Molecular biology labs and teaching labs incubate a few samples at a time: a digest at 37 °C, then a kill step at 95 °C. A full-size heating block wastes bench space and warm-up time on this. They need a mini dry bath: a small bench heater that holds fifteen capped 1.5 mL tubes at a set temperature under a lid, with its own display and keys, and runs stored programs that rise and fall. It never has to go below room temperature.

Users wear gloves and want to see the tubes during a run. They wipe the bath with 70% ethanol. Whatever holds the tubes must come out for washing and autoclaving, without anyone touching hot metal.

We expect to sell 5,000 a year as a mid-priced product, so both tooling and unit cost matter. Power comes from our standard short-circuit-proof adapter: 24 V, 2.5 A, 5.5 × 2.5 mm plug, centre positive. We saw, turn, mill and assemble in house. Trade suppliers cover castings, sheet metal, mouldings, extrusions, rubber, glass, springs, printing and electronics.

| Subject | Target or limit |
|---|---|
| Tubes | body 10.8 mm, rim 13 mm, 41 mm long closed; screw-cap types to 45 mm |
| Finger grip | at least 7 mm of tube exposed |
| Range | room + 5 °C to 100 °C |
| Steadiness | ±0.5 °C |
| 25 to 100 °C, no tubes | 15 min at most |
| 95 to 37 °C, no tubes, room at 22 °C | 20 min at most |
| Size, lid shut | 130 wide × 180 deep × 100 mm high |
| Mass without adapter | 1 kg at most |
| Lid | opens with under 2 N, stays open |
| Abuse | 100 N down on the tube area; 20 N on the open lid's edge |
| Key force | 3.5 N at most |
| Control failure | heating stops below 140 °C, stays off until repaired |
| Spill | 1.5 mL kept from the electrics |
| Safety | IEC 61010-1 and 61010-2-010 |

---

**What the adapter and the clock allow**

The adapter gives 60 W. I put 48 W into heat, which is 2 A at 24 V, and keep the rest for electronics and margin. In 15 minutes 48 W delivers 43 kJ. If a third is lost to the room, the hot metal may take up about 29 kJ over 75 K, or some 380 J/K. That is about 0.4 kg of aluminium for everything that heats up.

Cooling sets a second number. Falling from 95 to 37 °C in a 22 °C room within 20 minutes, with about 325 J/K, needs 325 × ln(73/15) / 1200 = 0.43 W/K. Still air on a small plate will not give that, so the bath needs forced air.

**Panel in front of the tubes, not beside them**

Fifteen tubes fit as five by three. The 13 mm rims set the pitch at 14 × 15 mm, and the block comes to 71 × 47 mm. With the controls beside it, even with the block turned, a 55 mm heated plate, a 74 mm display and two 2.5 mm walls make 134 mm, over the 130 limit. So the panel goes in front, sloped 24° towards the user, and the block sits behind it, sunk in a flat deck. The body is 114 × 160 mm.

**A block that leaves its heater behind**

The block must survive washing and the autoclave, so no heater or wire may be fixed to it. The heat comes from a plate that stays in the case, and two M3 screws clamp the block flat onto it.

The block is anodised 6061. Copper conducts better, but 76 cm³ of it weighs 0.68 kg against 0.21 kg, which would take the bath to about 1.16 kg. Wells are 11 mm wide and 33 mm deep, so a 41 mm tube stands 8 mm proud.

The screws sit between wells in deep counterbores. An M3 × 25 then clamps 20.5 mm of block and takes 4.5 mm of thread in the plate. A turned rod with a ball knob screws into a third hole to lift the block while it is hot. The centre of a five-by-three pattern is a well, so the lifting hole is about 10 mm off centre and the hand has to keep the block level.

**Film heater rather than cartridges**

Cartridges of 6.5 mm would need a plate about 12 mm thick. Those 4 mm extra add 57 g, and over a minute of heating. A 72 × 42 mm film heater spreads its 48 W under nearly the whole block and lets the plate stay at 8 mm, which is enough for blind M3 threads 6 mm deep. Blind threads keep a spill in the bay from running through.

A foam pad, squeezed from 1.5 to 1 mm, presses the film to the plate so that it cannot lift and burn out.

**Cooling through the same plate**

The film covers more than half the plate's underside, so air on the bare metal has little to work on. An extruded heat sink spans the film and bears on the plate with a rail at each side. Its eleven fins give 11 × 2 × 6.7 × 72 mm, about 106 cm². It costs 41 g, about one minute of warm-up, and it leaks some heat while the fan is off. I accept both.

A 40 × 10 mm fan draws through the floor, blows at the fins and sends the air out through ten slots in each side wall. The stack reads upwards from the bench: floor at 5.5, fan outlet at 18, fins from 20, plate top at 38, block top at 72, lid top at 88.5 mm. A fan 20 mm deep would raise that to 98.5 and leave 1.5 mm of the height limit.

**Keeping 100 °C and spills away from the housing**

The shell is PC-ABS, which softens near the plate's working temperature, so it cannot line the bay. A separate collar in PPS-GF40 does that. It hangs from four bosses under the deck and carries the plate by four screws through its standoffs.

The standoffs also hold a 2 mm silicone gasket at 1.6 mm, a 20% squeeze that does not depend on how hard the screws are driven. A foam seal closes the 2 mm gap between collar and deck. Collar and plate make a tub with about 7 mL of room around the block. A 3 mm rim on the deck turns outside spills away. The deck's opening comes within about 2 mm of the block, though, so its temperature in a long run at 100 °C has to be measured; if it nears softening, the opening must widen or the shell take a more heat-resistant grade.

**Lid, keys and window**

The lid is smoked, see-through PC with 2 mm walls, on two pins. Its ceiling is 47.5 mm above the well floors, 2.5 mm over the tallest tube. A latch or spring is unnecessary: past about 72° the lid's own weight carries it back, and at 105° it rests on the hinge lugs.

Separate moulded keys would leave gaps for ethanol. One embossed polycarbonate film covers five tactile switches and the edges of the window instead. Switches and display are soldered to one board behind the slope, and the buttons touch the film with no lost motion.

**Stopping a runaway**

A one-shot 121 °C thermal fuse is clipped under the plate, in series with the heater. A resetting thermostat would cycle for ever on a failed transistor. The fuse stays open until a repairer replaces it.

**Processes at 5,000 a year**

- Shell, base, lid and collar are injection moulded, with drafted walls. The shell needs slides for vents, hinge holes and rear ports, the lid two for its pin holes; the base and collar need none.
- Block and plate are milled from bar and anodised. Wells are drilled, then coned to fit the tubes.
- The heat sink is a sawn extrusion, with fin gaps 2.8 mm wide and 6.7 mm deep.
- Gasket, seal, pad and window pane are die cut.
- The key film is embossed hot and trimmed, the lifting rod is turned, and the control board is etched FR4 with soldered parts.
- Heater, fan, thermistor, fuse, display, switches, socket, rocker, pins, knob, feet and screws are bought.

**Order of assembly**

1. Heater, pad, sink, fuse and thermistor go onto the plate, then gasket and collar on top.
2. The foam seal is stuck under the deck, and this unit is screwed up against it from below.
3. The board goes behind the slope; socket and rocker go into the rear wall; wires press into slotted ribs.
4. The fan is screwed to the base, and four screws from below close the case. Feet, pane and overlay follow.
5. Block, lid and hinge pins go in last.

**Check against the brief**

| Target | Verdict |
|---|---|
| Tubes, 45 mm under the lid | met, 2.5 mm clear |
| Grip | met, 8 mm |
| Range | to be tested |
| ±0.5 °C | to be tested; the sensor is in the plate, so each bath is calibrated at 37 and 95 °C against a probe in the middle well, and the controller keeps both offsets |
| Heating | to be tested; 0.36 kg × 900 × 75 / 48 W = 8.4 min before losses, 11 to 12 estimated |
| Cooling | to be tested; about 12 min at an estimated 0.7 W/K |
| Size | met: 114 × about 162 over the rocker × 88.5 mm |
| Mass | met, 0.69 kg with the lifter |
| Lid | met: about 0.15 N at its side, near the front; stays open |
| 100 N on the block | to be tested; the collar's ears see 25 N × 6 mm, about 18 MPa, with the load in the middle; over a corner tube the nearest ear takes about 71 N, so 51 MPa, but the deck's bending is not worked out, and must be before release |
| 20 N on the open lid | to be tested; 20 × 67 / 9 is about 150 N on the two lugs while the bath is held. On plain feet, at 0.69 kg, it would tip back first, perhaps with a hot block inside, so it stands on 25 mm suction feet. A sideways push on the lid's edge, 135 mm above the bench, asks most of them: 20 × 135 / (76 + 44), the front and rear feet's spacings, is 22.5 N a foot. Over the 24 mm circle that each foot seals, 452 mm², that takes 0.05 MPa, half an atmosphere. The glue on each foot's 12 mm neck, 113 mm², carries the same pull, 0.2 MPa. Both holds have to be tested, also after a long run, and a rough bench will defeat the suction. That case stays open: the buyer has to say whether such benches occur, and if so the bath needs a bracket screwed to the bench |
| Key force | to be tested; about 1.8 N nominal, with 1 N switches under a 0.18 mm key film. Switches of 1.6 N under a 0.25 mm film would take an estimated 4 N if one sat 0.15 mm low. The film's share of that, 4 − 1.6 = 2.4 N, falls at least in step with its thickness, to 1.7 N, so the estimate is 2.7 N and leaves 0.8 N for the spread between switches. The price is a fainter click through gloves |
| Control failure | to be tested, including that the fuse holds through long runs at 100 °C |
| Spill | to be tested; room for 7 mL |
| Safety standards | to be tested |
| Wiping with 70% ethanol | to be tested; it can craze stressed polycarbonate, so the lid and the lugs around the pressed-in pins need wiping trials |
| Block out hot, then autoclaved | to be tested; the knob starts 54 mm above the block, but the bay leaves only 0.5 mm a side at the bottom |
| Stored programs | not shown yet; the controller's firmware has to be tested |
| Cost | not costed |

Other trade-offs remain. The lid is not airtight. Changing the block takes a hexagon key and nine turns a screw. A block screw tightened at 100 °C loses most of its clamp when cold, because the aluminium shrinks 0.012 mm more than the steel; an estimated 90 N is left, on a block that weighs 2 N.

design.py (build123d, millimetres) builds the pieces and their assembly, and ends with product, the parts list, where each made piece names the folder of its shop programs. Its other words: bodies: what moves as one, the first standing still; joins: how the copies of a body hold; joints: a tree, each at 0 in the pose drawn; after: joints that move first; holds_by: the pair that keeps a setting, or hand, or load; loose: taken away before the rest moves; flexible: thin and springy; stops: copies that meet at the end of a range; order: each copy with the way it comes from, and how far; show: about six seconds of the product at work; comes_out: pulls right out; along: threaded on before the wire is fixed; beside: lies by the product; tube: a soft hose that may be pinched shut; prop: only held or worked on; yearly: how many are made in a year; spec: the ratings, loads, sizes and flows of such a product; harnesses: wires and cables with their ends, holds and runs, cut to length. Part 1 of 2:

FILE: design.py
"""Mini dry bath for fifteen 1.5 mL tubes, fed by a short-circuit-proof outside adapter of 24 V 2.5 A.
It works from 5 C above the room to 100 C: a 48 W film heats the block, and a fan cools it for the falling steps of a program."""
import functools
import math

from build123d import *


UP = (Align.CENTER, Align.CENTER, Align.MIN)
DOWN = (Align.CENTER, Align.CENTER, Align.MAX)


def four(x, y, middle=0):
    return [(i * x, middle + j * y) for j in (-1, 1) for i in (-1, 1)]


# Housing
WALL = 2.5
ROOT_R = 0.8  # at the roots of bosses and pillars
DRAFT = 1
FLOOR_Z, SEAM_Z, DECK_Z = 5.5, 15, 65.5
WIDTH, DEPTH = 114, 160
FRONT_R, REAR_R = 30, 19
WALL_ROWS = [(SEAM_Z, 0, 0, 0, 0), (32, 0.6, 4.3, 0.9, 0.7), (49, 2.9, 9, 4.5, 1.5), (66, 8.6, 14.3, 13.5, 2.3)]  # height; how far sides, front and rear lean in; how much the corners tighten
EDGE_R, BROW_R, BASE_R = 6, 15, 6
SLOPE = 24
PANEL = Plane((0, -20, 63.8), x_dir=(1, 0, 0), z_dir=(0, -math.sin(math.radians(SLOPE)), math.cos(math.radians(SLOPE))))  # origin: the overlay's top edge
LAP, LAP_H, PLAY = 1.2, 2, 0.2  # the shell's tongue in the base's rebate
VENTS, VENT_PITCH, VENT_Y, VENT_Z = 10, 6.9, 21, 24.3
VENT_L, VENT_W, VENT_LEAN = 16, 4.2, 25
BOSS_D, PILOT, PILOT_DEPTH, SCREW_HOLE = 6, 2.4, 8.5, 3.4  # for 2.9 thread-forming screws
CASE_SCREWS = [(s * x, y, z) for x, y, z in ((28, -66.5, 32), (36, 60, 54)) for s in (-1, 1)]  # where boss meets pillar
PILLAR_BORE, PILLAR_WALL = 6.6, 2
FEET, FOOT_D, FOOT_SINK, CUP_D = [(-38, -52), (38, -52), (-22, 67), (22, 67)], 12, 0.5, 25  # the rear pair stands behind the lid's hinge, and its cups leave the case screws free
CLIP_X, CLIP_L, CLIP_T, CLIP_DEPTH = 49.5, 9.6, 1.2, 5  # slotted ribs on the side walls, which grip the wires
CLIPS = {"front": (CLIP_X, -26, 3.1), "rear": (CLIP_X, 60, 3.1), "left": (-CLIP_X, -26, 2.2)}  # x, y, slot

# Rear ports
PORT = Plane((0, 77, 26), x_dir=(-1, 0, 0), z_dir=(0, math.cos(math.radians(DRAFT)), math.sin(math.radians(DRAFT))))
PORT_W, PORT_LOW, PORT_HIGH, PORT_T = 50, -8.5, 22, 2
SOCKET_X, SOCKET_D, SOCKET_FLATS, SOCKET_L = -14, 12, 11, 14  # barrel socket 5.5 x 2.5, M12 x 1
ROCKER_X, ROCKER_CUT, ROCKER_L, ROCKER_TABS, ROCKER_TILT = 11, (19.2, 13), 12.5, (0, 7), 10

# Block and bay
BAY_Y = 21
BLOCK_L, BLOCK_W, BLOCK_H, BLOCK_R, BLOCK_CHAMFER = 71, 47, 34, 1, 0.8
BLOCK_Z = 38
COLUMNS, ROWS, PITCH_X, PITCH_Y = 5, 3, 14, 15
WELL_D, WELL_DEPTH, WELL_CONE, WELL_TIP_R, LEAD_IN = 11, 33, 9.5, 3, 0.5
BLOCK_SCREWS = [(s * 1.5 * PITCH_X, -s * PITCH_Y / 2) for s in (-1, 1)]
CBORE_D, CBORE_DEPTH, BLOCK_SCREW_L = 6, 13.5, 25  # for M3 cap screws
LIFTER, LIFTER_D, LIFTER_DEPTH, LIFTER_DRILL, LIFTER_DRILLED = (PITCH_X / 2, PITCH_Y / 2), 5, 10, 4.2, 13  # M5 for the lifter
ROD_D, ROD_L, ROD_THREAD, RELIEF_D, RELIEF_W = 6, 70, 8, 3.8, 1.5  # the lifter
KNOB_D, KNOB_H, KNOB_DEPTH = 20, 18, 9.1  # DIN 319 C20
MOUTH, MOUTH_FLARE = (77, 53, 4), 10  # the deck's opening, a funnel that leads the block in
RIM_T, RIM_H = 1.5, 3
BAY_L, BAY_W, BAY_R, BAY_FLARE = BLOCK_L + 1, BLOCK_W + 1, 1.5, 4
COLLAR_L, COLLAR_W, COLLAR_R = 80, 56, 5.5
SEAL_T, SEAL_GAP, SEAL_OUTLINE, SEAL_WINDOW = 3, 2, (83, 59, 7), (75.5, 51.5, 3.25)  # between deck and collar, squeezed by a third
EAR_Z, EAR_W, WEB_T = 53, 8, 1.8
COLLAR_SCREWS, PLATE_SCREWS = four(20, 34), four(44.5, 14)

# Heater stack
PLATE_L, PLATE_W, PLATE_T = 96, 55, 8
M3_DEPTH, M3_DRILL, M3_DRILLED = 6, 2.5, 6.75  # blind, so that no spill gets through the plate
GASKET_T, GASKET_GAP, GASKET_L, GASKET_R, GASKET_HOLE = 2, 1.6, 102, 4, BOSS_D + 0.2  # squeezed 20%, located on the collar's standoffs
GASKET_WINDOW = (BAY_L + 1, BAY_W + 1, BAY_R + 0.5)  # leaves it room to bulge, clear of the block
HEATER_L, HEATER_W, HEATER_R, HEATER_T = 72, 42, 2, 0.3
PATCH, PATCH_SIZE = (-39, -12), (6, 12, 2)  # where the heater's leads are potted
PAD_T, PAD_GAP = 1.5, 1  # squeezed by a third, it presses the whole film against the plate
SINK_H, SINK_T, SINK_RAIL = 10, 2, 6  # the sink's two rails bear on the plate, beside the heater
FINS, FIN_PITCH, FIN_T = 11, 4, 1.2
SINK_SEAT, SINK_SCREWS = HEATER_T + PAD_GAP + SINK_T, four(24, 24.3)
SENSOR, SENSOR_H, SENSOR_STUD = (0, -PLATE_W / 2, -PLATE_T / 2), 6, 4.5  # in the plate's front edge, away from film and fan
CUTOUT_SCREW, CUTOUT_OFF, CUTOUT_D, CUTOUT_L, BRACKET_T = (-39.2, 6), -6, 5, 18, 0.5
TAPPED_BELOW = [*SINK_SCREWS, CUTOUT_SCREW]
UNDER_Z = BLOCK_Z - PLATE_T

# Fan: it draws through the floor and blows along the fins, out of both rows of vents
FAN_S, FAN_T, FAN_FL, FAN_P, FAN_HOLE, FAN_BORE = 40, 10, 5, 32, 3.5, 37.4  # side, depth, flange, pitch and size of its holes, duct
FAN_HUB, FAN_BLADES, FAN_ARMS, FAN_ARM, FAN_WIRE, FAN_LEAD = 21, 7, 3, 2, 1.2, 12
FAN_SCREWS, FAN_SCREW_HOLE = four(FAN_P / 2, FAN_P / 2), 4.5
GRILLE_SLOTS, GRILLE_PITCH, GRILLE_W, GRILLE_SINK = 7, 5.5, 3.9, 0.8
FAN_Z = FLOOR_Z + WALL + FAN_T  # its outlet face

# Lid and hinge
LID_L, LID_W, LID_H, LID_T, LID_R, LID_EDGE_R = 85, 63, 23, 2, 6.5, 4.5
HINGE_OFF, KNUCKLE_D, KNUCKLE_L, STRIP_L = 4, 5, 8, 54
HINGE_Y, HINGE_Z = BAY_Y + LID_W / 2 + HINGE_OFF, DECK_Z + HINGE_OFF
LUG_T, LUG_TAIL, LID_OPEN = 4, 9, 105
PIN_D, PIN_L, KNURL_D, PIN_HEAD = 2, 10, 2.2, (3.5, 1)  # drawn out by its head to take the lid off
PIN_BORE, PIN_BORE_DEPTH = PIN_D + 0.4, PIN_L - LUG_T + 0.5  # in the lid's knuckles
LUG_X = STRIP_L / 2 + PLAY

# Control panel, in the plane of the slope
OVERLAY = [(41.6, 0, 2), (46, -33, 30), (35, -51.3, 14)]  # right half: x, y, corner radius
OVERLAY_T, EMBOSS = 0.178, 0.35  # 7 mil hard-coated film, with no adhesive within 1 of a key
WINDOW_L, WINDOW_W, WINDOW_R, WINDOW_Y = 70, 15, 0.75, -18.5
KEYS, KEY_Y = [(-30, 12), (-15, 12), (0, 12), (15, 12), (30.5, 13)], -37  # x, diameter
KEY_H, KEY_TRAVEL, KEY_PINS = 7, 0.25, four(3.25, 2.25)  # 6 x 6 x 7 tactile switch, whose button touches the overlay
PANE_L, PANE_W, PANE_R, PANE_T, PANE_Y = 79, 23, 1, 1, WINDOW_Y + 0.5
LCD_L, LCD_W, LCD_T, LCD_PLAY = 74, 19, 5.2, 0.6
LCD_PEGS, PEG_D, PEG_HOLE = [(s * 35, WINDOW_Y + s * 5.5) for s in (-1, 1)], 2, 2.1  # they locate it on the board
LCD_PINS = [((k - 2.5) * 2.54, WINDOW_Y + 7.5) for k in range(6)]
FIELDS = [(-22.2, 3.1, 5, 5), (20.5, 3.1, 5, 5), (-21.3, -4, 2.9, 3.7), (19.2, -4, 3.4, 3.7)]  # four digits each: x, y, pitch, height
DOTS, PROGRAM_FIELD = [(-17.2, 0.9), (20.5, 2.1), (20.5, 4.1), (-18.4, -5.6), (19.2, -3.3), (19.2, -4.7)], (-1.2, -3.3, 12, 5)
HEAT_ICON, COOL_ICON = (-5.3, 3.1), (2.8, 3.1)  # lit while the heater or the fan runs
BOARD = [(45.5, -7, 2), (45.5, -40, 3), (36, -50, 3)]  # right half
BOARD_T, BOARD_BOSS_D, BOARD_PILOT, BOARD_PILOT_DEPTH, BOARD_HOLE = 1.6, 4.5, 1.8, 5.5, 2.5  # for 2.2 thread-forming screws
BOARD_SCREWS = [(s * x, y) for x, y in ((41.5, WINDOW_Y), (22.5, -45.5)) for s in (-1, 1)]
JACKS = {"J1": (12, -45.5), "J2": (0, -45.5), "J3": (-12, -45.5), "J4": (-31, -45)}  # supply, heater, sensor and fan
FRONT = PANEL.offset(EMBOSS - OVERLAY_T - KEY_H)  # the board's two faces
BOARD_PLANE = FRONT.offset(-BOARD_T)


def on(plane, x=0, y=0, z=0):
    return plane.from_local_coords((x, y, z))


def both_halves(half):
    return half + [(-x, y, r) for x, y, r in reversed(half)]


def rounded(corners):
    """A polygon with a radius of its own at each corner."""
    with BuildSketch(mode=Mode.PRIVATE) as shape:
        Polygon(*[c[:2] for c in reversed(corners)], align=None)
        for x, y, r in corners:
            fillet(shape.vertices().sort_by_distance((x, y, 0))[0], r)
    return shape.sketch


def plan(inset=0, side=0, front=0, rear=0, tighter=0):
    """The housing's outline from above."""
    x, less = WIDTH / 2 - side - inset, inset + tighter
    return rounded(both_halves([(x, DEPTH / 2 - rear - inset, REAR_R - less), (x, -DEPTH / 2 + front + inset, FRONT_R - less)]))


@functools.cache
def hood(inset=0):
    """The shell as a solid, inset from its outer faces."""
    slope = PANEL.offset(-inset)
    on_slope = lambda z: (slope.origin.Y + (z - slope.origin.Z) / math.tan(math.radians(SLOPE)), z)
    with BuildPart(mode=Mode.PRIVATE) as body:
        for z, *lean in WALL_ROWS:
            with BuildSketch(Plane.XY.offset(z)):
                add(plan(inset * (1 + lean[0] / 50), *lean))
        loft()
        with BuildSketch(Plane.YZ) as profile:
            Polygon(on_slope(FLOOR_Z), (DEPTH, FLOOR_Z), (DEPTH, DECK_Z - inset), on_slope(DECK_Z - inset), align=None)
            fillet(profile.vertices().sort_by(Axis.X)[1], BROW_R - inset)
        extrude(amount=WIDTH, both=True, mode=Mode.INTERSECT)
        top = [f for f in body.faces() if f.normal_at().Z > 0.9]
        fillet([e for f in top for e in f.edges() if e.geom_type == GeomType.BSPLINE or sum(e in g.edges() for g in top) == 1], EDGE_R - inset)
    return body.part


def vents():
    """The right side's slots."""
    with BuildPart(mode=Mode.PRIVATE) as slots:
        with BuildSketch(Plane.YZ.offset(WIDTH / 2 - 2 * WALL)):
            with Locations((VENT_Y, VENT_Z)), GridLocations(VENT_PITCH, 0, VENTS, 1):
                SlotOverall(VENT_L, VENT_W, rotation=90 + VENT_LEAN)
        extrude(amount=20)
    return slots.part


def ports():
    """The flat recess in the rear wall, with the holes for socket and switch."""
    with BuildPart(mode=Mode.PRIVATE) as cut:
        with BuildSketch(PORT):
            with Locations((0, (PORT_LOW + PORT_HIGH) / 2)):
                RectangleRounded(PORT_W, PORT_HIGH - PORT_LOW, 2)
        extrude(amount=20, dir=(0, 1, 0))
        with BuildSketch(PORT):
            with Locations((SOCKET_X, 0)):
                Circle(SOCKET_D / 2 + 0.1)
                Rectangle(2 * SOCKET_D, SOCKET_FLATS + 0.2, mode=Mode.INTERSECT)
            with Locations((ROCKER_X, 0)):
                Rectangle(ROCKER_CUT[0] + 0.2, ROCKER_CUT[1])  # longer in a wall over 1.5 thick
        extrude(amount=2 * PORT_T, dir=(0, -1, 0))
    return cut.part


def bay_opening():
    with BuildPart(mode=Mode.PRIVATE) as cut:
        with BuildSketch(Plane.XY.offset(DECK_Z + RIM_H)):
            with Locations((0, BAY_Y)):
                RectangleRounded(*MOUTH)
        extrude(amount=-RIM_H - WALL, taper=MOUTH_FLARE)
    return cut.part


def clip(x, y, slot):
    """A rib on a side wall, with a slot for wires in its lower edge."""
    with BuildPart(mode=Mode.PRIVATE) as rib:
        with BuildSketch(Plane.XY.offset(SEAM_Z)), Locations((x + math.copysign(1.5, x), y)):
            Rectangle(CLIP_L, CLIP_T)
        extrude(amount=DECK_Z - SEAM_Z, taper=-DRAFT / 2)
        with BuildSketch(Plane.XZ.offset(-y)), Locations((x, SEAM_Z)):
            SlotOverall(2 * CLIP_DEPTH, slot, rotation=90)
        extrude(amount=CLIP_T, both=True, mode=Mode.SUBTRACT)
    return rib.part


def lug():
    """A hinge lug about its pin. The open lid lies on its back."""
    lean, front = math.radians(LID_OPEN - 90 + DRAFT), HINGE_OFF - 0.6
    back = lambda y: (y, (HINGE_OFF - y * math.sin(lean)) / math.cos(lean))
    with BuildPart(mode=Mode.PRIVATE) as body:
        with BuildSketch(Plane.YZ):
            add(rounded([(-front, front, front - 0.2), (*back(3), 1), (*back(LUG_TAIL + 0.8), 0.5), (LUG_TAIL + 1, -HINGE_OFF - 1, 0.2), (-front - 0.2, -HINGE_OFF - 1, 0.2)]))
        extrude(amount=LUG_T / 2, both=True)
        draft(body.faces().filter_by(Axis.X), Plane.XY.offset(-HINGE_OFF), DRAFT / 2)
    return body.part


def shell_moulding():
    with BuildPart() as room:
        add(hood(WALL))
        with BuildSketch(PORT.offset(-PORT_T)):  # the wall steps in behind the ports
            with Locations((0, 5)):
                Trapezoid(PORT_W + 2 * WALL, 2 * PORT_HIGH, 90 + DRAFT)
        extrude(amount=10, mode=Mode.SUBTRACT)
        for x, y, z in CASE_SCREWS + [(x, BAY_Y + y, EAR_Z + WALL) for x, y in COLLAR_SCREWS]:
            with BuildSketch(Plane.XY.offset(z)), Locations((x, y)):
                Circle(BOSS_D / 2)
            extrude(amount=15, taper=-DRAFT, mode=Mode.SUBTRACT)
            fillet(room.edges(Select.NEW), ROOT_R)
        with BuildPart(mode=Mode.SUBTRACT):  # the board's bosses stand upright, with sloped seats
            for x, y in BOARD_SCREWS:
                with BuildSketch(Plane(on(FRONT, x, y - 1) - (0, 0, 2))):
                    SlotOverall(BOARD_BOSS_D + 1.4, BOARD_BOSS_D, rotation=90)
                extrude(amount=KEY_H + 3, taper=-DRAFT)
            split(bisect_by=FRONT)
        fillet(room.edges(Select.NEW), ROOT_R)
        add([clip(*at) for at in CLIPS.values()], mode=Mode.SUBTRACT)
    with BuildPart() as shell:
        add(hood())
        add(room.part, mode=Mode.SUBTRACT)
        with BuildSketch(Plane.XY.offset(SEAM_Z)):  # tongue
            add(plan(LAP + PLAY))
            add(plan(WALL), mode=Mode.SUBTRACT)
        extrude(amount=-LAP_H)
        with BuildSketch(Plane.XY.offset(DECK_Z)), Locations((0, BAY_Y)):  # rim that keeps spills out of the bay
            RectangleRounded(*MOUTH)
            offset(amount=RIM_T)
        extrude(amount=RIM_H, taper=DRAFT)
        for side in (-1, 1):
            with Locations((side * (LUG_X + LUG_T / 2), HINGE_Y, HINGE_Z)):
                add(lug())
        with BuildSketch(PANEL.offset(-OVERLAY_T)):  # recess for the overlay
            add(rounded(both_halves(OVERLAY)))
            offset(amount=PLAY)
        extrude(amount=2, dir=(0, 0, 1), mode=Mode.SUBTRACT)
        with BuildSketch(PANEL.offset(-OVERLAY_T - PANE_T)), Locations((0, PANE_Y)):  # rebate for the pane
            RectangleRounded(PANE_L + 2 * PLAY, PANE_W + 1.4, PANE_R)
        extrude(amount=2, dir=(0, 0, 1), mode=Mode.SUBTRACT)
        with BuildSketch(PANEL.offset(-OVERLAY_T - PANE_T)):  # openings for display and keys
            with Locations((0, WINDOW_Y + 0.4)):
                Rectangle(LCD_L + 2 * LCD_PLAY, LCD_W + 2 * LCD_PLAY + 0.5)
            for x, d in KEYS:  # wider than each key's raised flat, so that the shell never stops its stroke
                with Locations((x, KEY_Y - 0.4)):
                    Circle(d / 2 - PLAY)
        extrude(amount=WALL, dir=(0, 0, 1), both=True, mode=Mode.SUBTRACT)
        add([vents(), vents().mirror(Plane.YZ), ports(), bay_opening()], mode=Mode.SUBTRACT)
        with Locations(*CASE_SCREWS, *[(x, BAY_Y + y, EAR_Z + WALL) for x, y in COLLAR_SCREWS]):
            Cylinder(PILOT / 2, PILOT_DEPTH, align=UP, mode=Mode.SUBTRACT)
        with Locations((0, HINGE_Y, HINGE_Z)):
            Cylinder(PIN_D / 2, WIDTH, rotation=(0, 90, 0), mode=Mode.SUBTRACT)
    return shell.part


def make_shell():
    with BuildPart() as shell:
        add(shell_moulding())
        with Locations(FRONT), Locations(*BOARD_SCREWS):  # drilled after moulding
            Cylinder(BOARD_PILOT / 2, BOARD_PILOT_DEPTH, align=UP, mode=Mode.SUBTRACT)
    return shell.part


def tray(inset=0):
    """The base as a solid, inset from its outer faces."""
    with BuildPart(mode=Mode.PRIVATE) as body:
        with BuildSketch(Plane.XY.offset(SEAM_Z)):
            add(plan(inset))
        extrude(amount=FLOOR_Z + inset - SEAM_Z, taper=2 * DRAFT)
        fillet(body.edges().group_by(Axis.Z)[0], BASE_R - inset)
    return body.part


def make_base():
    with BuildPart() as base:
        add(tray())
        add(tray(WALL), mode=Mode.SUBTRACT)
        with BuildSketch(Plane.XY.offset(SEAM_Z)):  # rebate
            add(plan(LAP))
        extrude(amount=-LAP_H - PLAY, mode=Mode.SUBTRACT)
        for x, y, z in CASE_SCREWS:
            with BuildSketch(Plane.XY.offset(z)), Locations((x, y)):
                Circle(PILLAR_BORE / 2 + PILLAR_WALL)
            extrude(amount=FLOOR_Z + WALL - z, taper=-DRAFT)
            with BuildSketch(Plane.XY.offset(z - PILLAR_WALL)), Locations((x, y)):
                Circle(PILLAR_BORE / 2)
            extrude(amount=-z, taper=-DRAFT, mode=Mode.SUBTRACT)
        floor = base.faces().filter_by(Axis.Z).group_by(Axis.Z)[1][0]
        fillet(floor.inner_wires().edges(), ROOT_R)
        with Locations(*CASE_SCREWS):
            Cylinder(SCREW_HOLE / 2, PILLAR_WALL, align=DOWN, mode=Mode.SUBTRACT)
        with Locations(*[(x, y, FLOOR_Z) for x, y in FEET]):
            Cylinder(FOOT_D / 2 + PLAY, FOOT_SINK, align=UP, mode=Mode.SUBTRACT)
        with Locations((0, BAY_Y, FLOOR_Z + WALL)):  # the grille's bars stand back from the rotor
            Cylinder(FAN_BORE / 2, GRILLE_SINK, align=DOWN, mode=Mode.SUBTRACT)
            with Locations(*FAN_SCREWS):
                Cylinder(FAN_SCREW_HOLE / 2, WALL, align=DOWN, mode=Mode.SUBTRACT)
        with BuildSketch(Plane((0, BAY_Y, FLOOR_Z))):
            with GridLocations(GRILLE_PITCH, 0, GRILLE_SLOTS, 1):
                Rectangle(GRILLE_W, FAN_S)
            Circle(FAN_BORE / 2, mode=Mode.INTERSECT)
        extrude(amount=WALL, mode=Mode.SUBTRACT)
    return base.part


def cover(inset=0):
    """The lid's box as a solid, inset from its outer faces."""
    with BuildPart(mode=Mode.PRIVATE) as body:
        with BuildSketch():
            RectangleRounded(LID_L - 2 * inset, LID_W - 2 * inset, LID_R - inset)
        extrude(amount=LID_H - inset, taper=DRAFT)
        fillet(body.edges().group_by(Axis.Z)[-1], LID_EDGE_R - inset)
    return body.part


def make_lid():
    axis_y, r = LID_W / 2 + HINGE_OFF, KNUCKLE_D / 2
    with BuildPart() as lid:
        add(cover())
        with BuildSketch(Plane.YZ):  # hinge strip
            with Locations((axis_y, HINGE_OFF)):
                Circle(r)
                Rectangle(HINGE_OFF + 1, r, align=(Align.MAX, Align.MIN))
        extrude(amount=STRIP_L / 2, both=True)
        with Locations((0, LID_W / 2, HINGE_OFF)):  # cored from below between its two knuckles
            Box(STRIP_L - 2 * KNUCKLE_L, 2 * HINGE_OFF, r, align=(Align.CENTER, Align.MIN, Align.MAX), mode=Mode.SUBTRACT)
        add(cover(LID_T), mode=Mode.SUBTRACT)
        with Locations(*[(s * STRIP_L / 2, axis_y, HINGE_OFF) for s in (-1, 1)]):
            Cylinder(PIN_BORE / 2, 2 * PIN_BORE_DEPTH, rotation=(0, 90, 0), mode=Mode.SUBTRACT)
    return lid.part


def tube_shape(d, length, tip_r):
    """A microtube's outside, with its tip at the origin."""
    cone = math.radians(WELL_CONE)
    x, z = tip_r * math.cos(cone), tip_r * (1 - math.sin(cone))
    with BuildPart(mode=Mode.PRIVATE) as shape:
        with BuildSketch(Plane.XZ):
            with BuildLine():
                RadiusArc((0, 0), (x, z), -tip_r)
                Polyline((x, z), (d / 2, z + (d / 2 - x) / math.tan(cone)), (d / 2, length), (0, length), (0, 0))
            make_face()
        revolve()
    return shape.part


def make_block():
    with BuildPart() as block:
        with BuildSketch():
            RectangleRounded(BLOCK_L, BLOCK_W, BLOCK_R)
        extrude(amount=BLOCK_H)
        chamfer(block.edges().group_by(Axis.Z)[0], BLOCK_CHAMFER)
        with GridLocations(PITCH_X, PITCH_Y, COLUMNS, ROWS):
            with Locations((0, 0, BLOCK_H - WELL_DEPTH)):
                add(tube_shape(WELL_D, WELL_DEPTH, WELL_TIP_R), mode=Mode.SUBTRACT)
            with Locations((0, 0, BLOCK_H)):
                Cone(WELL_D / 2, WELL_D / 2 + LEAD_IN * math.tan(math.radians(30)), LEAD_IN, align=DOWN, mode=Mode.SUBTRACT)
        with Locations(Plane.XY.offset(BLOCK_H)):
            with Locations(*BLOCK_SCREWS):
                CounterBoreHole(SCREW_HOLE / 2, CBORE_D / 2, CBORE_DEPTH)
            with Locations(LIFTER):
                Hole(LIFTER_D / 2, LIFTER_DEPTH)
                Cylinder(LIFTER_DRILL / 2, LIFTER_DRILLED, align=DOWN, mode=Mode.SUBTRACT)
    return block.part


def make_lifter_rod():
    with BuildPart() as rod:
        Cylinder(LIFTER_D / 2, ROD_L / 2, align=UP)
        chamfer(rod.edges().group_by(Axis.Z)[-1], 0.5)
        with Locations((0, 0, ROD_L / 2 - ROD_THREAD)):
            Cylinder(ROD_D / 2, RELIEF_W, align=UP, mode=Mode.SUBTRACT)
            Cylinder(RELIEF_D / 2, RELIEF_W, align=UP)
        Cylinder(ROD_D / 2, ROD_L / 2 - ROD_THREAD, align=UP)
        mirror(about=Plane.XY)
    return rod.part


def make_collar():
    """Lines the bay and carries the plate; z = 0 is the plate's top."""
    ear, top = EAR_Z - BLOCK_Z, DECK_Z - WALL - SEAL_GAP - BLOCK_Z
    with BuildPart() as collar:
        for end, taper in ((GASKET_GAP, BAY_FLARE), (top, DRAFT)):
            with BuildSketch(Plane.XY.offset(ear)):
                RectangleRounded(COLLAR_L, COLLAR_W, COLLAR_R)
            extrude(amount=end - ear, taper=taper)
        with BuildSketch(Plane.XY.offset(ear)):  # ears
            for x, y in COLLAR_SCREWS[2:]:
                SlotCenterPoint((x, 0), (x, y), EAR_W)
            for x, y in PLATE_SCREWS[1::2]:
                SlotCenterPoint((0, y), (x, y), EAR_W)
        extrude(amount=WALL, taper=DRAFT)
        fillet(collar.edges(Select.NEW).filter_by_position(Axis.Z, ear + WALL - 0.1, top), ROOT_R)
        with BuildSketch(), Locations(*PLATE_SCREWS):  # standoffs, which set the gasket's squeeze
            Circle(BOSS_D / 2)
        extrude(amount=ear, taper=-DRAFT)
        with BuildSketch(Plane.XY.offset(ear)):  # webs, which carry that squeeze from the standoffs to the wall
            for x, y in PLATE_SCREWS[1::2]:
                SlotCenterPoint((0, y), (x, y), WEB_T)
        extrude(amount=GASKET_T + 1 - ear, taper=DRAFT)
        with BuildSketch():
            RectangleRounded(BAY_L, BAY_W, BAY_R)
        extrude(amount=top, taper=-BAY_FLARE, mode=Mode.SUBTRACT)
        with BuildSketch(), Locations(*PLATE_SCREWS):  # the screws pass through and take their thread in the plate
            Circle(SCREW_HOLE / 2 - 0.1)
        extrude(amount=ear + WALL, taper=-DRAFT / 2, mode=Mode.SUBTRACT)
        with Locations(*COLLAR_SCREWS):
            Hole(SCREW_HOLE / 2)
    return collar.part


def make_seal():
    with BuildPart() as seal:
        with BuildSketch():
            RectangleRounded(*SEAL_OUTLINE)
            RectangleRounded(*SEAL_WINDOW, mode=Mode.SUBTRACT)
        extrude(amount=SEAL_T)
    return seal.part


def make_plate():
    blind = [Location(at, (180, 0, 0)) for at in BLOCK_SCREWS] + [Location((*at, -PLATE_T)) for at in TAPPED_BELOW] + [Location(SENSOR, (-90, 0, 0))]
    with BuildPart() as plate:
        Box(PLATE_L, PLATE_W, PLATE_T, align=DOWN)
        with Locations(*PLATE_SCREWS):
            Hole(1.5)
        with Locations(*blind):
            Cylinder(1.5, M3_DEPTH, align=UP, mode=Mode.SUBTRACT)
            Cylinder(M3_DRILL / 2, M3_DRILLED, align=UP, mode=Mode.SUBTRACT)
    return plate.part


def make_gasket():
    with BuildPart() as gasket:
        with BuildSketch():
            RectangleRounded(GASKET_L, PLATE_W, GASKET_R)
            RectangleRounded(*GASKET_WINDOW, mode=Mode.SUBTRACT)
            with Locations(*PLATE_SCREWS):
                Circle(GASKET_HOLE / 2, mode=Mode.SUBTRACT)
        extrude(amount=GASKET_T)
    return gasket.part


def make_pad():
    with BuildPart() as pad:
        with BuildSketch():
            RectangleRounded(HEATER_L, HEATER_W, HEATER_R)
        extrude(amount=PAD_T)
    return pad.part


def sink_section():
    """The extruded profile, hanging from the plate's underside."""
    top = (Align.CENTER, Align.MAX)
    with BuildSketch(mode=Mode.PRIVATE) as section:
        Rectangle(PLATE_W, SINK_SEAT, align=top)
        with GridLocations(FIN_PITCH, 0, FINS, 1):
            Rectangle(FIN_T, SINK_H, align=top)
        Rectangle(PLATE_W - 2 * SINK_RAIL, HEATER_T + PAD_GAP, align=top, mode=Mode.SUBTRACT)
    return section.sketch


def make_sink():
    """Clamps pad and heater to the plate, and gives the plate's heat to the fan's air."""
    with BuildPart() as sink:
        with BuildSketch(Plane.YZ):
            add(sink_section())
        extrude(amount=HEATER_L / 2, both=True)
        with Locations(*SINK_SCREWS):
            Hole(SCREW_HOLE / 2)
    return sink.part


def make_overlay():
    with BuildPart() as overlay:
        with BuildSketch():
            add(rounded(both_halves(OVERLAY)))
            with Locations((0, WINDOW_Y)):
                RectangleRounded(WINDOW_L, WINDOW_W, WINDOW_R, mode=Mode.SUBTRACT)
        extrude(amount=OVERLAY_T)
        for z, mode in ((OVERLAY_T, Mode.ADD), (0, Mode.SUBTRACT)):
            for x, d in KEYS:
                with Locations((x, KEY_Y, z)):
                    Cone(d / 2, d / 2 - EMBOSS, EMBOSS, align=UP, mode=mode)
    return overlay.part


def make_pane():
    with BuildPart() as pane:
        with BuildSketch():
            RectangleRounded(PANE_L, PANE_W, PANE_R)
        extrude(amount=PANE_T)
    return pane.part


def make_board():
    with BuildPart() as board:
        with BuildSketch():
            add(rounded(both_halves(BOARD)))
            with Locations(*BOARD_SCREWS):
                Circle(BOARD_HOLE / 2, mode=Mode.SUBTRACT)
            with Locations(*LCD_PINS, *[(x + u, KEY_Y + v) for x, _ in KEYS for u, v in KEY_PINS]):
                Circle(0.5, mode=Mode.SUBTRACT)
            with Locations(*LCD_PEGS):
                Circle(PEG_HOLE / 2, mode=Mode.SUBTRACT)
        extrude(amount=BOARD_T)
    return board.part


# Bought parts


def make_heater():
    with BuildPart() as heater:
        with BuildSketch():
            RectangleRounded(HEATER_L, HEATER_W, HEATER_R)
        extrude(amount=-HEATER_T)
        with Locations(PATCH):
            Box(*PATCH_SIZE, align=DOWN)
    return heater.part


def make_sensor():
    with BuildPart() as sensor:
        with BuildSketch():
            RegularPolygon(2.75, 6, major_radius=False)
        extrude(amount=-SENSOR_H)
        Cylinder(1.5, SENSOR_STUD, align=UP)
    return sensor.part


def make_cutout():
    """A sleeved thermal fuse in a clip, about the clip's screw."""
    r = CUTOUT_D / 2
    with BuildPart() as cutout:
        Box(-2 * CUTOUT_OFF, 7, BRACKET_T, align=DOWN)
        split(bisect_by=Plane.YZ.offset(3), keep=Keep.BOTTOM)
        Hole(SCREW_HOLE / 2)
        with Locations(Location((CUTOUT_OFF, 0, -r - BRACKET_T), (90, 0, 0))):
            Cylinder(r + BRACKET_T, 7)
            Cylinder(r, CUTOUT_L)
    return cutout.part


def make_fan_frame():
    with BuildPart() as frame:
        with BuildSketch(Plane.XY, Plane.XY.offset(FAN_T - FAN_FL)):
            RectangleRounded(FAN_S, FAN_S, (FAN_S - FAN_P) * 0.42)
        extrude(amount=FAN_FL)
        with Locations((0, 0, FAN_T / 2)):
            Cylinder(FAN_S / 2 - 0.2, FAN_T)
            Cylinder(FAN_BORE / 2, FAN_T, mode=Mode.SUBTRACT)
        with Locations((0, 0, FAN_ARM / 2)):
            Cylinder(FAN_HUB / 2, FAN_ARM)  # motor's base, with the circuit board inside
        reach = (FAN_BORE + 1 - FAN_HUB) / 2 + 1
        for k in range(FAN_ARMS):
            with Locations(Location((0, 0, 0), (0, 0, 360 / FAN_ARMS * k - 90)) * Location((FAN_HUB / 2 - 1 + reach / 2, 0, FAN_ARM / 2))):
                Box(reach, 2 * FAN_WIRE + 1.4, FAN_ARM)
        with Locations(*[(x, y, FAN_T / 2) for x in (-FAN_P / 2, FAN_P / 2) for y in (-FAN_P / 2, FAN_P / 2)]):
            Cylinder(FAN_HOLE / 2, FAN_T, mode=Mode.SUBTRACT)
        with Locations((0, -FAN_HUB / 2 + 1 - FAN_S / 2, FAN_WIRE / 2)):
            Box(2 * FAN_WIRE + 0.1, FAN_S, FAN_WIRE + 0.1, mode=Mode.SUBTRACT)  # the leads' channel, out through the flange
    return frame.part


def make_fan_rotor():
    low, high = FAN_ARM + 0.4, FAN_T - 0.5
    tall, tip = high - low - 0.8, FAN_BORE / 2 - 0.012 * FAN_S - 0.1
    with BuildPart() as blade:
        for r, lean in ((FAN_HUB / 2 - 0.6, 48), (tip + 2, 28)):
            c, s = math.cos(math.radians(lean)), math.sin(math.radians(lean))
            half = tall / s / 2 * 0.94
            with BuildSketch(Plane((r, 0, (low + high) / 2), (0, c, s), (1, 0, 0))):
                with BuildLine():
                    ThreePointArc((-half, 0), (0, half * 0.14 + 0.5 + FAN_S / 150), (half, 0))
                    ThreePointArc((half, 0), (0, half * 0.14), (-half, 0))
                make_face()
        loft()
        with Locations((0, 0, (low + high) / 2)):
            Cylinder(tip, high - low, mode=Mode.INTERSECT)
    with BuildPart() as rotor:
        with Locations((0, 0, (low + high) / 2)):
            Cylinder(FAN_HUB / 2, high - low)
        fillet(rotor.edges().group_by(Axis.Z)[-1], FAN_HUB * 0.04)
        for k in range(FAN_BLADES):
            add(blade.part.rotate(Axis.Z, 360 / FAN_BLADES * k))
    return rotor.part


def make_fan_leads():
    start, end = -FAN_HUB / 2 + 0.9, -FAN_S / 2 - FAN_LEAD  # the harness goes on from here
    with BuildPart() as leads:
        with Locations(*[Location((x, (start + end) / 2, FAN_WIRE / 2), (90, 0, 0)) for x in (-FAN_WIRE / 2, FAN_WIRE / 2)]):
            Cylinder(FAN_WIRE / 2 - 0.02, start - end)
    return leads.part


def make_knob():
    with BuildPart() as knob:
        with Locations((0, 0, KNOB_H - KNOB_D / 2)):
            Sphere(KNOB_D / 2)
        split(bisect_by=Plane.XY)
        Cylinder(LIFTER_D / 2, KNOB_DEPTH + 1, align=UP, mode=Mode.SUBTRACT)
    return knob.part


def make_display():
    with BuildPart() as display:
        with Locations((0, WINDOW_Y)):
            Box(LCD_L, LCD_W, LCD_T, align=UP)
        with Locations(*LCD_PINS):
            Box(0.6, 0.6, 3, align=DOWN)
        with Locations(*LCD_PEGS):
            Cylinder(PEG_D / 2, BOARD_T, align=DOWN)
    return display.part


def digit(wide, high, bars):
    """Seven segments: a nought with two bars across, an eight with three."""
    bar = high / 7.5
    with BuildSketch(mode=Mode.PRIVATE) as figure:
        with GridLocations(0, (high - bar) / (bars - 1), 1, bars):
            Rectangle(wide - 2.2 * bar, bar)
        with GridLocations(wide - bar, (high - bar) / 2, 2, 2):
            Rectangle(bar, high / 2 - 0.8 * bar)
    return figure.sketch


def make_segments():
    """What the display lights: two temperatures, two times, two icons and the program field."""
    with BuildPart() as segments:
        with BuildSketch(Plane((0, WINDOW_Y, LCD_T))):
            for x, y, pitch, high in FIELDS:
                with Locations((x, y)), GridLocations(pitch, 0, 4, 1):
                    add(digit(0.7 * pitch, high, 2))
            with Locations(*DOTS):
                Rectangle(0.5, 0.5)
            with Locations(HEAT_ICON):
                with Locations((0, 0.4)), GridLocations(1.2, 0, 3, 1):
                    Rectangle(0.5, 3, rotation=10)
                with Locations((0, -1.8)):
                    Rectangle(3.6, 0.5)
            with Locations(COOL_ICON), PolarLocations(1, 6, start_angle=30):
                Rectangle(2.2, 0.5)
            with Locations(PROGRAM_FIELD[:2]):
                Rectangle(*PROGRAM_FIELD[2:])
                with GridLocations(3.4, 0, 3, 1):
                    add(digit(2.4, 3.8, 3), mode=Mode.SUBTRACT)
        extrude(amount=0.05)
    return segments.part


def make_key_switch():
    with BuildPart() as switch:
        Box(6, 6, 3.5, align=UP)
        with Locations((0, 0, 2.2)):
            Cylinder(1.85, 2, align=UP, mode=Mode.SUBTRACT)
        with Locations(*[(x, y, 1.3) for x, y in KEY_PINS]):
            Box(0.6, 0.7, 4.8, align=DOWN)
    return switch.part


def make_key_button():
    with BuildPart() as button:
        with Locations((0, 0, KEY_H)):
            Cylinder(1.75, KEY_H - 2.2 - KEY_TRAVEL, align=DOWN)
    return button.part


def make_socket():
    with BuildPart() as socket:
        Cylinder(SOCKET_D / 2, SOCKET_L, align=DOWN)
        Box(SOCKET_D, SOCKET_FLATS, 2 * SOCKET_L, mode=Mode.INTERSECT)
        Cylinder(6.9, 2, align=UP)
        with Locations((0, 0, -8)):
            Cylinder(3.15, 10, align=UP, mode=Mode.SUBTRACT)
            Cylinder(1.225, 9, align=UP)  # centre pin
        with Locations((0, 0, -SOCKET_L)), GridLocations(0, 4, 1, 3):  # sleeve, pin and switch tags
            Box(2.2, 0.4, 4.5, align=DOWN)
    return socket.part


def make_socket_nut():
    with BuildPart() as nut:
        with BuildSketch(Plane.XY.offset(-PORT_T)):
            RegularPolygon(7, 6, major_radius=False)
            Circle(SOCKET_D / 2, mode=Mode.SUBTRACT)
        extrude(amount=-4.3)
    return nut.part


def make_power_switch():
    long, wide = ROCKER_CUT
    with BuildPart() as switch:
        Box(21, 15, 2, align=UP)
        chamfer(switch.edges().group_by(Axis.Z)[-1], 0.5)
        Box(long - 0.3, wide - 0.3, ROCKER_L, align=DOWN)
        with BuildSketch(Plane.XZ):  # snap wedges
            Polygon((long / 2 - 0.2, -PORT_T + 0.2), (long / 2 - 0.2, -8), (long / 2 + 0.55, -PORT_T - 0.5), align=None)
            mirror(about=Plane.YZ)
        extrude(amount=3, both=True)
        Box(long - 2.3, wide - 1.7, 9.2, mode=Mode.SUBTRACT)
        with Locations((0, 0, 1)):
            Cylinder(0.65, wide - 0.8, rotation=(90, 0, 0), mode=Mode.SUBTRACT)
        with Locations(*[(x, 0, -ROCKER_L) for x in ROCKER_TABS]):
            Box(0.8, 4.8, 7.5, align=DOWN)
    return switch.part


def make_rocker():
    r = ROCKER_CUT[0] / 2 - 1.3
    with BuildPart() as rocker:
        with BuildSketch(Plane.XZ):
            Circle(r)
            Polygon((0, 1.3), (-r, 2.8), (-r, -2), (r, -2), (r, 2.8), align=None, mode=Mode.INTERSECT)
        extrude(amount=ROCKER_CUT[1] / 2 - 1, both=True)
        Cylinder(0.6, ROCKER_CUT[1] - 0.9, rotation=(90, 0, 0))
    return rocker.part


def make_screw(d, length, head_d, head_h, socket=0):
    """A pan head with a cross recess, or a cap head with a hexagon socket."""
    with BuildPart() as screw:
        Cylinder(head_d / 2, head_h, align=UP)
        fillet(screw.edges().group_by(Axis.Z)[-1], 0.3 if socket else head_h / 2)
        Cylinder(d / 2, length, align=DOWN)
        chamfer(screw.edges().group_by(Axis.Z)[0], d / 8)
        with BuildSketch(Plane.XY.offset(head_h)):
            if socket:
                RegularPolygon(socket / 2, 6, major_radius=False)
            else:
                Rectangle(d, d / 4)
                Rectangle(d / 4, d)
        extrude(amount=-0.55 * head_h, mode=Mode.SUBTRACT)
    return screw.part


def make_pin():
    with BuildPart() as pin:
        Cylinder(PIN_D / 2, PIN_L, align=UP)
        chamfer(pin.edges().group_by(Axis.Z)[-1], 0.3)
        Cylinder(PIN_HEAD[0] / 2, PIN_HEAD[1], align=DOWN)
        with PolarLocations(KNURL_D / 2 - 0.15, 12):  # straight knurl, which bites in the lug
            Cylinder(0.15, LUG_T - 0.5, align=UP)
    return pin.part


def make_foot():
    """A suction foot, pressed down on the bench."""
    h = FLOOR_Z + FOOT_SINK
    with BuildPart() as foot:
        with BuildSketch(Plane.XZ):
            Polygon((0, 0), (0, 1 - h), (CUP_D / 2 - 0.5, -h), (CUP_D / 2, -h), (CUP_D / 2, 0.8 - h), (FOOT_D / 2, -h / 2), (FOOT_D / 2, 0), align=None)
        revolve()
    return foot.part


def make_tube():
    with BuildPart() as tube:
        add(tube_shape(10.8, 40, WELL_TIP_R - 0.1))
        with BuildSketch(Plane.XY.offset(38.8)):  # rim and closed cap, with hinge and thumb tab
            Circle(6.5)
            RectangleRounded(17, 4, 1, rotation=45)
        extrude(amount=2.2)
        with Locations((0, 0, 1)):
            add(tube_shape(8.8, 38, WELL_TIP_R - 1.1), mode=Mode.SUBTRACT)
    return tube.part


def bay(z, x=0, y=0):
    return Location((x, BAY_Y + y, z))


def copies(name, count):
    return [f"{name}-{k + 1}" for k in range(count)]

BLOCK_TOP = BLOCK_Z + BLOCK_H
TUBE = (2 * PITCH_X, 0)
ROD_TILT = math.degrees(math.atan((KNOB_D - LIFTER_D) / 2 / (ROD_L - ROD_THREAD + KNOB_H - KNOB_D / 2)))
LYING = Location((-42, 100, KNOB_D / 2), (0, ROD_TILT - 90, 0)) * Pos(0, 0, KNOB_D / 2 - KNOB_H)  # the lifter lies behind the bath

if __name__ == "__main__":
    flip, blowing_up = Rot(180, 0, 0), bay(FAN_Z) * Rot(0, 180, 0)
    pin, foot, key_switch, key_button = make_pin(), make_foot(), make_key_switch(), make_key_button()
    case_screw, fan_screw, board_screw = make_screw(2.9, 9.5, 5.5, 2.4), make_screw(4.2, 9.5, 8, 3.5), make_screw(2.2, 6.5, 4.2, 1.8)
    plate_screw, sink_screw, block_screw = make_screw(3, 25, 5.6, 2.4), make_screw(3, 8, 5.6, 2.4), make_screw(3, BLOCK_SCREW_L, 5.5, 3, socket=2.5)
    assembly = Compound(children=[
        Location() * make_shell(),  # Shell-1
        Location() * make_base(),  # Base-1
        bay(DECK_Z) * make_lid(),  # Lid-1
        *[Location((s * (LUG_X + LUG_T), HINGE_Y, HINGE_Z), (0, -s * 90, 0)) * pin for s in (-1, 1)],  # Hinge pin
        bay(BLOCK_Z) * make_block(),  # Block-1
        *[bay(BLOCK_TOP - CBORE_DEPTH, *at) * block_screw for at in BLOCK_SCREWS],  # Block screw
        bay(BLOCK_TOP - WELL_DEPTH, *TUBE) * make_tube(),  # Tube-1
        bay(BLOCK_Z) * make_collar(),  # Collar-1
        *[bay(EAR_Z, *at) * flip * case_screw for at in COLLAR_SCREWS],  # Collar screw
        bay(DECK_Z - WALL - SEAL_T) * make_seal(),  # Deck seal-1
        bay(BLOCK_Z) * make_gasket(),  # Gasket-1
        bay(BLOCK_Z) * make_plate(),  # Heating plate-1
        *[bay(EAR_Z + WALL, *at) * plate_screw for at in PLATE_SCREWS],  # Plate screw
        bay(UNDER_Z) * make_heater(),  # Film heater-1
        bay(UNDER_Z - HEATER_T - PAD_T) * make_pad(),  # Insulating pad-1
        bay(UNDER_Z) * make_sink(),  # Heat sink-1
        *[bay(UNDER_Z - SINK_SEAT, *at) * flip * sink_screw for at in SINK_SCREWS],  # Sink screw
        bay(BLOCK_Z) * Location(SENSOR, (-90, 0, 0)) * make_sensor(),  # Thermistor-1
        bay(UNDER_Z, *CUTOUT_SCREW) * make_cutout(),  # Thermal cut-out-1
        bay(UNDER_Z - BRACKET_T, *CUTOUT_SCREW) * flip * make_screw(3, 5, 5.6, 2.4),  # Cut-out screw-1
        blowing_up * make_fan_frame(),  # Fan-1
        blowing_up * make_fan_rotor(),  # Fan rotor-1
        blowing_up * make_fan_leads(),  # Fan leads-1
        *[bay(FLOOR_Z, *at) * flip * fan_screw for at in FAN_SCREWS],  # Fan screw
        PANEL.offset(-OVERLAY_T).location * make_overlay(),  # Overlay-1
        PANEL.location * Pos(0, PANE_Y, -OVERLAY_T - PANE_T) * make_pane(),  # Window pane-1
        BOARD_PLANE.location * make_board(),  # Control board-1
        *[BOARD_PLANE.location * Pos(*at) * flip * board_screw for at in BOARD_SCREWS],  # Board screw
        FRONT.location * make_display(),  # Display-1
        FRONT.location * make_segments(),  # Display segments-1
        *[FRONT.location * Pos(x, KEY_Y) * key_switch for x, _ in KEYS],  # Key switch
        *[FRONT.location * Pos(x, KEY_Y) * key_button for x, _ in KEYS],  # Key button
        PORT.location * Pos(SOCKET_X, 0) * make_socket(),  # DC socket-1
        PORT.location * Pos(SOCKET_X, 0) * make_socket_nut(),  # Socket nut-1
        PORT.location * Pos(ROCKER_X, 0) * make_power_switch(),  # Power switch-1
        PORT.location * Pos(ROCKER_X, 0, 1) * Rot(0, -ROCKER_TILT, 0) * make_rocker(),  # Rocker-1
        *[Location((x, y, z - PILLAR_WALL)) * flip * case_screw for x, y, z in CASE_SCREWS],  # Case screw
        *[Location((x, y, FLOOR_Z + FOOT_SINK)) * foot for x, y in FEET],  # Foot
        LYING * Pos(0, 0, ROD_THREAD - ROD_L / 2) * make_lifter_rod(),  # Lifter rod-1
        LYING * make_knob(),  # Lifter knob-1
    ])

KEY_NAMES = ["program key", "menu key", "up key", "down key", "start key"]
DISPLAY = "segment LCD module 74 x 19, I2C, with white LED backlight, 5 V 0.1 W, two pegs and tape on its back"
FAN = "axial fan 40 x 40 x 10, 24 V, 11 m3/h"
TACT = "tactile switch 6 x 6 x 7, through-hole, 1 N"
SOCKET = "panel power jack for a 5.5 x 2.5 barrel plug, M12 nut, 24 V 5 A"
ROCKER = "snap-in rocker switch 21 x 15, single pole, 6 A, 3 N"
UNDONE = 360 * (BLOCK_SCREW_L - BLOCK_H + CBORE_DEPTH) / 0.5  # degrees until a block screw leaves the plate
tag = lambda y: on(PORT, SOCKET_X, y, -SOCKET_L - 4)  # the socket's solder tags
tab = lambda x: on(PORT, ROCKER_X + x, 0, -ROCKER_L - 5.5)  # the power switch's tabs
held = lambda name: {"by": "Shell-1", "at": [*CLIPS[name][:2], SEAM_Z + CLIP_DEPTH - CLIPS[name][2] / 2], "along": [0, 1, 0]}
ABOVE, BELOW, OUT, IN, BEHIND, AHEAD = [0, 0, 1], [0, 0, -1], PANEL.z_dir, -PANEL.z_dir, PORT.z_dir, -PORT.z_dir

product = {
    "name": "Mini dry bath, 15 x 1.5 mL",
    "yearly": 5000,
    "pieces": {
        "Shell": {"folder": "shell", "material": "PC-ABS V0", "finish": "white plastic"},
        "Base": {"folder": "base", "material": "ABS V0", "finish": "#3c454e plastic"},
        "Lid": {"folder": "lid", "material": "PC", "finish": "#34424e clear"},
        "Block": {"folder": "block", "material": "aluminium 6061-T6", "finish": "aluminium"},
        "Collar": {"folder": "collar", "material": "PPS-GF40", "finish": "#d8d6d0 plastic"},
        "Heating plate": {"folder": "plate", "material": "aluminium 6061-T6", "finish": "aluminium"},
        "Gasket": {"folder": "gasket", "material": "silicone", "finish": "light grey rubber"},
        "Deck seal": {"folder": "seal", "material": "foam", "finish": "light grey foam"},  # self-adhesive closed-cell silicone foam
        "Insulating pad": {"folder": "pad", "material": "foam", "finish": "light grey foam"},  # the same silicone foam
        "Heat sink": {"folder": "sink", "material": "aluminium 6063-T6", "finish": "aluminium"},
        "Lifter rod": {"folder": "lifter", "material": "stainless steel 303", "finish": "stainless steel",
                       "threads": [{"male": True, "d": LIFTER_D, "pitch": 0.8, "from": [0, 0, s * ROD_L / 2], "to": [0, 0, s * (ROD_L / 2 - ROD_THREAD + RELIEF_W)]} for s in (-1, 1)]},
        "Overlay": {"folder": "overlay", "material": "PC", "finish": "#414b55 plastic", "flexible": True},
        "Window pane": {"folder": "pane", "material": "PC", "finish": "#202428 clear"},
        "Control board": {"folder": "board", "material": "FR4", "finish": "green"},
        "Film heater": {"bought": "polyimide film heater 72 x 42, 24 V 48 W, self-adhesive, with leads", "material": "polyimide", "finish": "#c8821e plastic", "grams": 3},
        "Thermistor": {"bought": "NTC thermistor 10k 1% in an M3 brass stud, with leads", "material": "brass", "finish": "brass", "grams": 1.5,
                       "threads": [{"male": True, "d": 3, "pitch": 0.5, "from": [0, 0, 0], "to": [0, 0, SENSOR_STUD]}]},
        "Thermal cut-out": {"bought": "one-shot thermal fuse, 121 C, 10 A, sleeved, in a screw-on clip, with leads", "material": "copper alloy in a glass-fibre sleeve", "finish": "white plastic", "grams": 2},
        "Fan": {"bought": FAN, "material": "pbt, glass-filled", "finish": "black plastic", "grams": 9.9},
        "Fan rotor": {"bought": FAN, "material": "pbt, glass-filled, on a steel ring magnet", "finish": "dark grey plastic", "grams": 6.8},
        "Fan leads": {"bought": FAN, "material": "copper wire in pvc", "finish": "red and black plastic", "grams": 0.17},
        "Lifter knob": {"bought": "ball knob DIN 319 C20, M5, black", "material": "phenolic plastic", "finish": "polished black plastic", "grams": 5.5,
                        "threads": [{"male": False, "d": LIFTER_D, "pitch": 0.8, "from": [0, 0, 0], "to": [0, 0, KNOB_DEPTH]}]},
        "Display": {"bought": DISPLAY, "material": "glass", "finish": "black plastic", "grams": 14},
        "Display segments": {"bought": DISPLAY, "material": "polariser film", "finish": "white", "grams": 0.01},  # the lit segments, inside the display's glass
        "Key switch": {"bought": TACT, "material": "pa6", "finish": "black plastic", "grams": 0.25},
        "Key button": {"bought": TACT, "material": "pom", "finish": "grey plastic", "grams": 0.06},
        "DC socket": {"bought": SOCKET, "material": "pa6, glass-filled", "finish": "black plastic", "grams": 2.6,
                      "threads": [{"male": True, "d": SOCKET_D, "pitch": 1, "from": [0, 0, -SOCKET_L], "to": [0, 0, 0]}]},
        "Socket nut": {"bought": SOCKET, "material": "brass, nickel-plated", "finish": "nickel", "grams": 2,
                       "threads": [{"male": False, "d": SOCKET_D, "pitch": 1, "from": [0, 0, -PORT_T - 4.3], "to": [0, 0, -PORT_T]}]},
        "Power switch": {"bought": ROCKER, "material": "pa66", "finish": "black plastic", "grams": 3.5},
        "Rocker": {"bought": ROCKER, "material": "pa66", "finish": "black plastic", "grams": 1},
        "Tube": {"bought": "microtube 1.5 mL with snap cap", "material": "PP", "finish": "clear", "grams": 1, "prop": True},
        "Hinge pin": {"bought": "knurled hinge pin 2 x 10 with flat head", "material": "stainless steel", "finish": "stainless steel", "grams": 0.3},
        "Block screw": {"bought": "ISO4762 M3x25", "finish": "stainless steel"},
        "Cut-out screw": {"bought": "ISO7045 M3x5"},
        "Sink screw": {"bought": "ISO7045 M3x8"},
        "Plate screw": {"bought": "ISO7045 M3x25"},
        "Fan screw": {"bought": "TAPPING 4.2x9.5"},
        "Collar screw": {"bought": "TAPPING 2.9x9.5"},
        "Case screw": {"bought": "TAPPING 2.9x9.5"},
        "Board screw": {"bought": "TAPPING 2.2x6.5"},
        "Foot": {"bought": "suction foot 25 x 6 with a 12 neck", "material": "EPDM rubber", "finish": "black rubber", "grams": 1.4},
    },
    "bodies": {"housing": ["Shell-1"], "lid": ["Lid-1"], "block": ["Block-1"], "tube": ["Tube-1"], "rocker": ["Rocker-1"],
               "left screw": ["Block screw-1"], "right screw": ["Block screw-2"], "rotor": ["Fan rotor-1"], "lifter": ["Lifter rod-1", "Lifter knob-1"],
               **{name: [button] for name, button in zip(KEY_NAMES, copies("Key button", 5))}},
    "joins": [
        ["Film heater-1", "Heating plate-1", "glue"], ["Insulating pad-1", "Film heater-1", "glue"], ["Deck seal-1", "Shell-1", "glue"], ["Display-1", "Control board-1", "glue"],
        ["Lifter knob-1", "Lifter rod-1", "glue"],  # thread locker
        ["Overlay-1", "Shell-1", "glue"], ["Window pane-1", "Overlay-1", "glue"], ["Window pane-1", "Shell-1", "glue"], ["Power switch-1", "Shell-1", "snap"],
        *[[part, "Control board-1", "solder"] for part in ["Display-1", *copies("Key switch", 5)]],
        *[[pin, "Shell-1", "press"] for pin in copies("Hinge pin", 2)],
        *[[foot, "Base-1", "glue"] for foot in copies("Foot", 4)],
    ],
    "joints": [
        {"name": "lid", "type": "hinge", "on": "housing", "moves": "lid", "at": [0, HINGE_Y, HINGE_Z], "axis": [-1, 0, 0], "range": [0, LID_OPEN], "holds_by": "hand"},  # its weight keeps it at either stop
        {"name": "tube", "type": "slide", "on": "block", "moves": "tube", "at": bay(BLOCK_TOP, *TUBE).position, "axis": ABOVE, "range": [0, 100],
         "loose": True, "after": {"lid": LID_OPEN}},
        *[{"name": name, "type": "screw", "on": "housing", "moves": name, "at": bay(BLOCK_Z, *at).position, "axis": ABOVE, "pitch": 0.5, "range": [0, UNDONE],
           "comes_out": True, "after": {"lid": LID_OPEN}} for name, at in zip(("left screw", "right screw"), BLOCK_SCREWS)],
        {"name": "block", "type": "slide", "on": "housing", "moves": "block", "at": [0, BAY_Y, BLOCK_Z], "axis": ABOVE, "range": [0, BLOCK_H],
         "comes_out": True, "holds_by": ["Block screw-1", "Block-1"], "after": {"lid": LID_OPEN, "left screw": UNDONE, "right screw": UNDONE}},  # both screws clamp it
        {"name": "lifter", "type": "slide", "on": "housing", "moves": "lifter", "at": LYING.position, "axis": ABOVE, "range": [0, 100], "loose": True},
        {"name": "fan", "type": "hinge", "on": "housing", "moves": "rotor", "at": [0, BAY_Y, FAN_Z], "axis": ABOVE},
        {"name": "power", "type": "hinge", "on": "housing", "moves": "rocker", "at": on(PORT, ROCKER_X, 0, 1), "axis": PORT.y_dir, "range": [0, 2 * ROCKER_TILT],
         "holds_by": ["Rocker-1", "Power switch-1"]},
        *[{"name": name, "type": "slide", "on": "housing", "moves": name, "at": on(PANEL, x, KEY_Y), "axis": IN, "range": [0, KEY_TRAVEL]} for name, (x, _) in zip(KEY_NAMES, KEYS)],
    ],
    "stops": [{"joint": "lid", "at": 0, "between": ["Lid-1", "Shell-1"]}, {"joint": "lid", "at": LID_OPEN, "between": ["Lid-1", "Shell-1"]},
              {"joint": "block", "at": 0, "between": ["Block-1", "Heating plate-1"]}, {"joint": "tube", "at": 0, "between": ["Tube-1", "Block-1"]}],
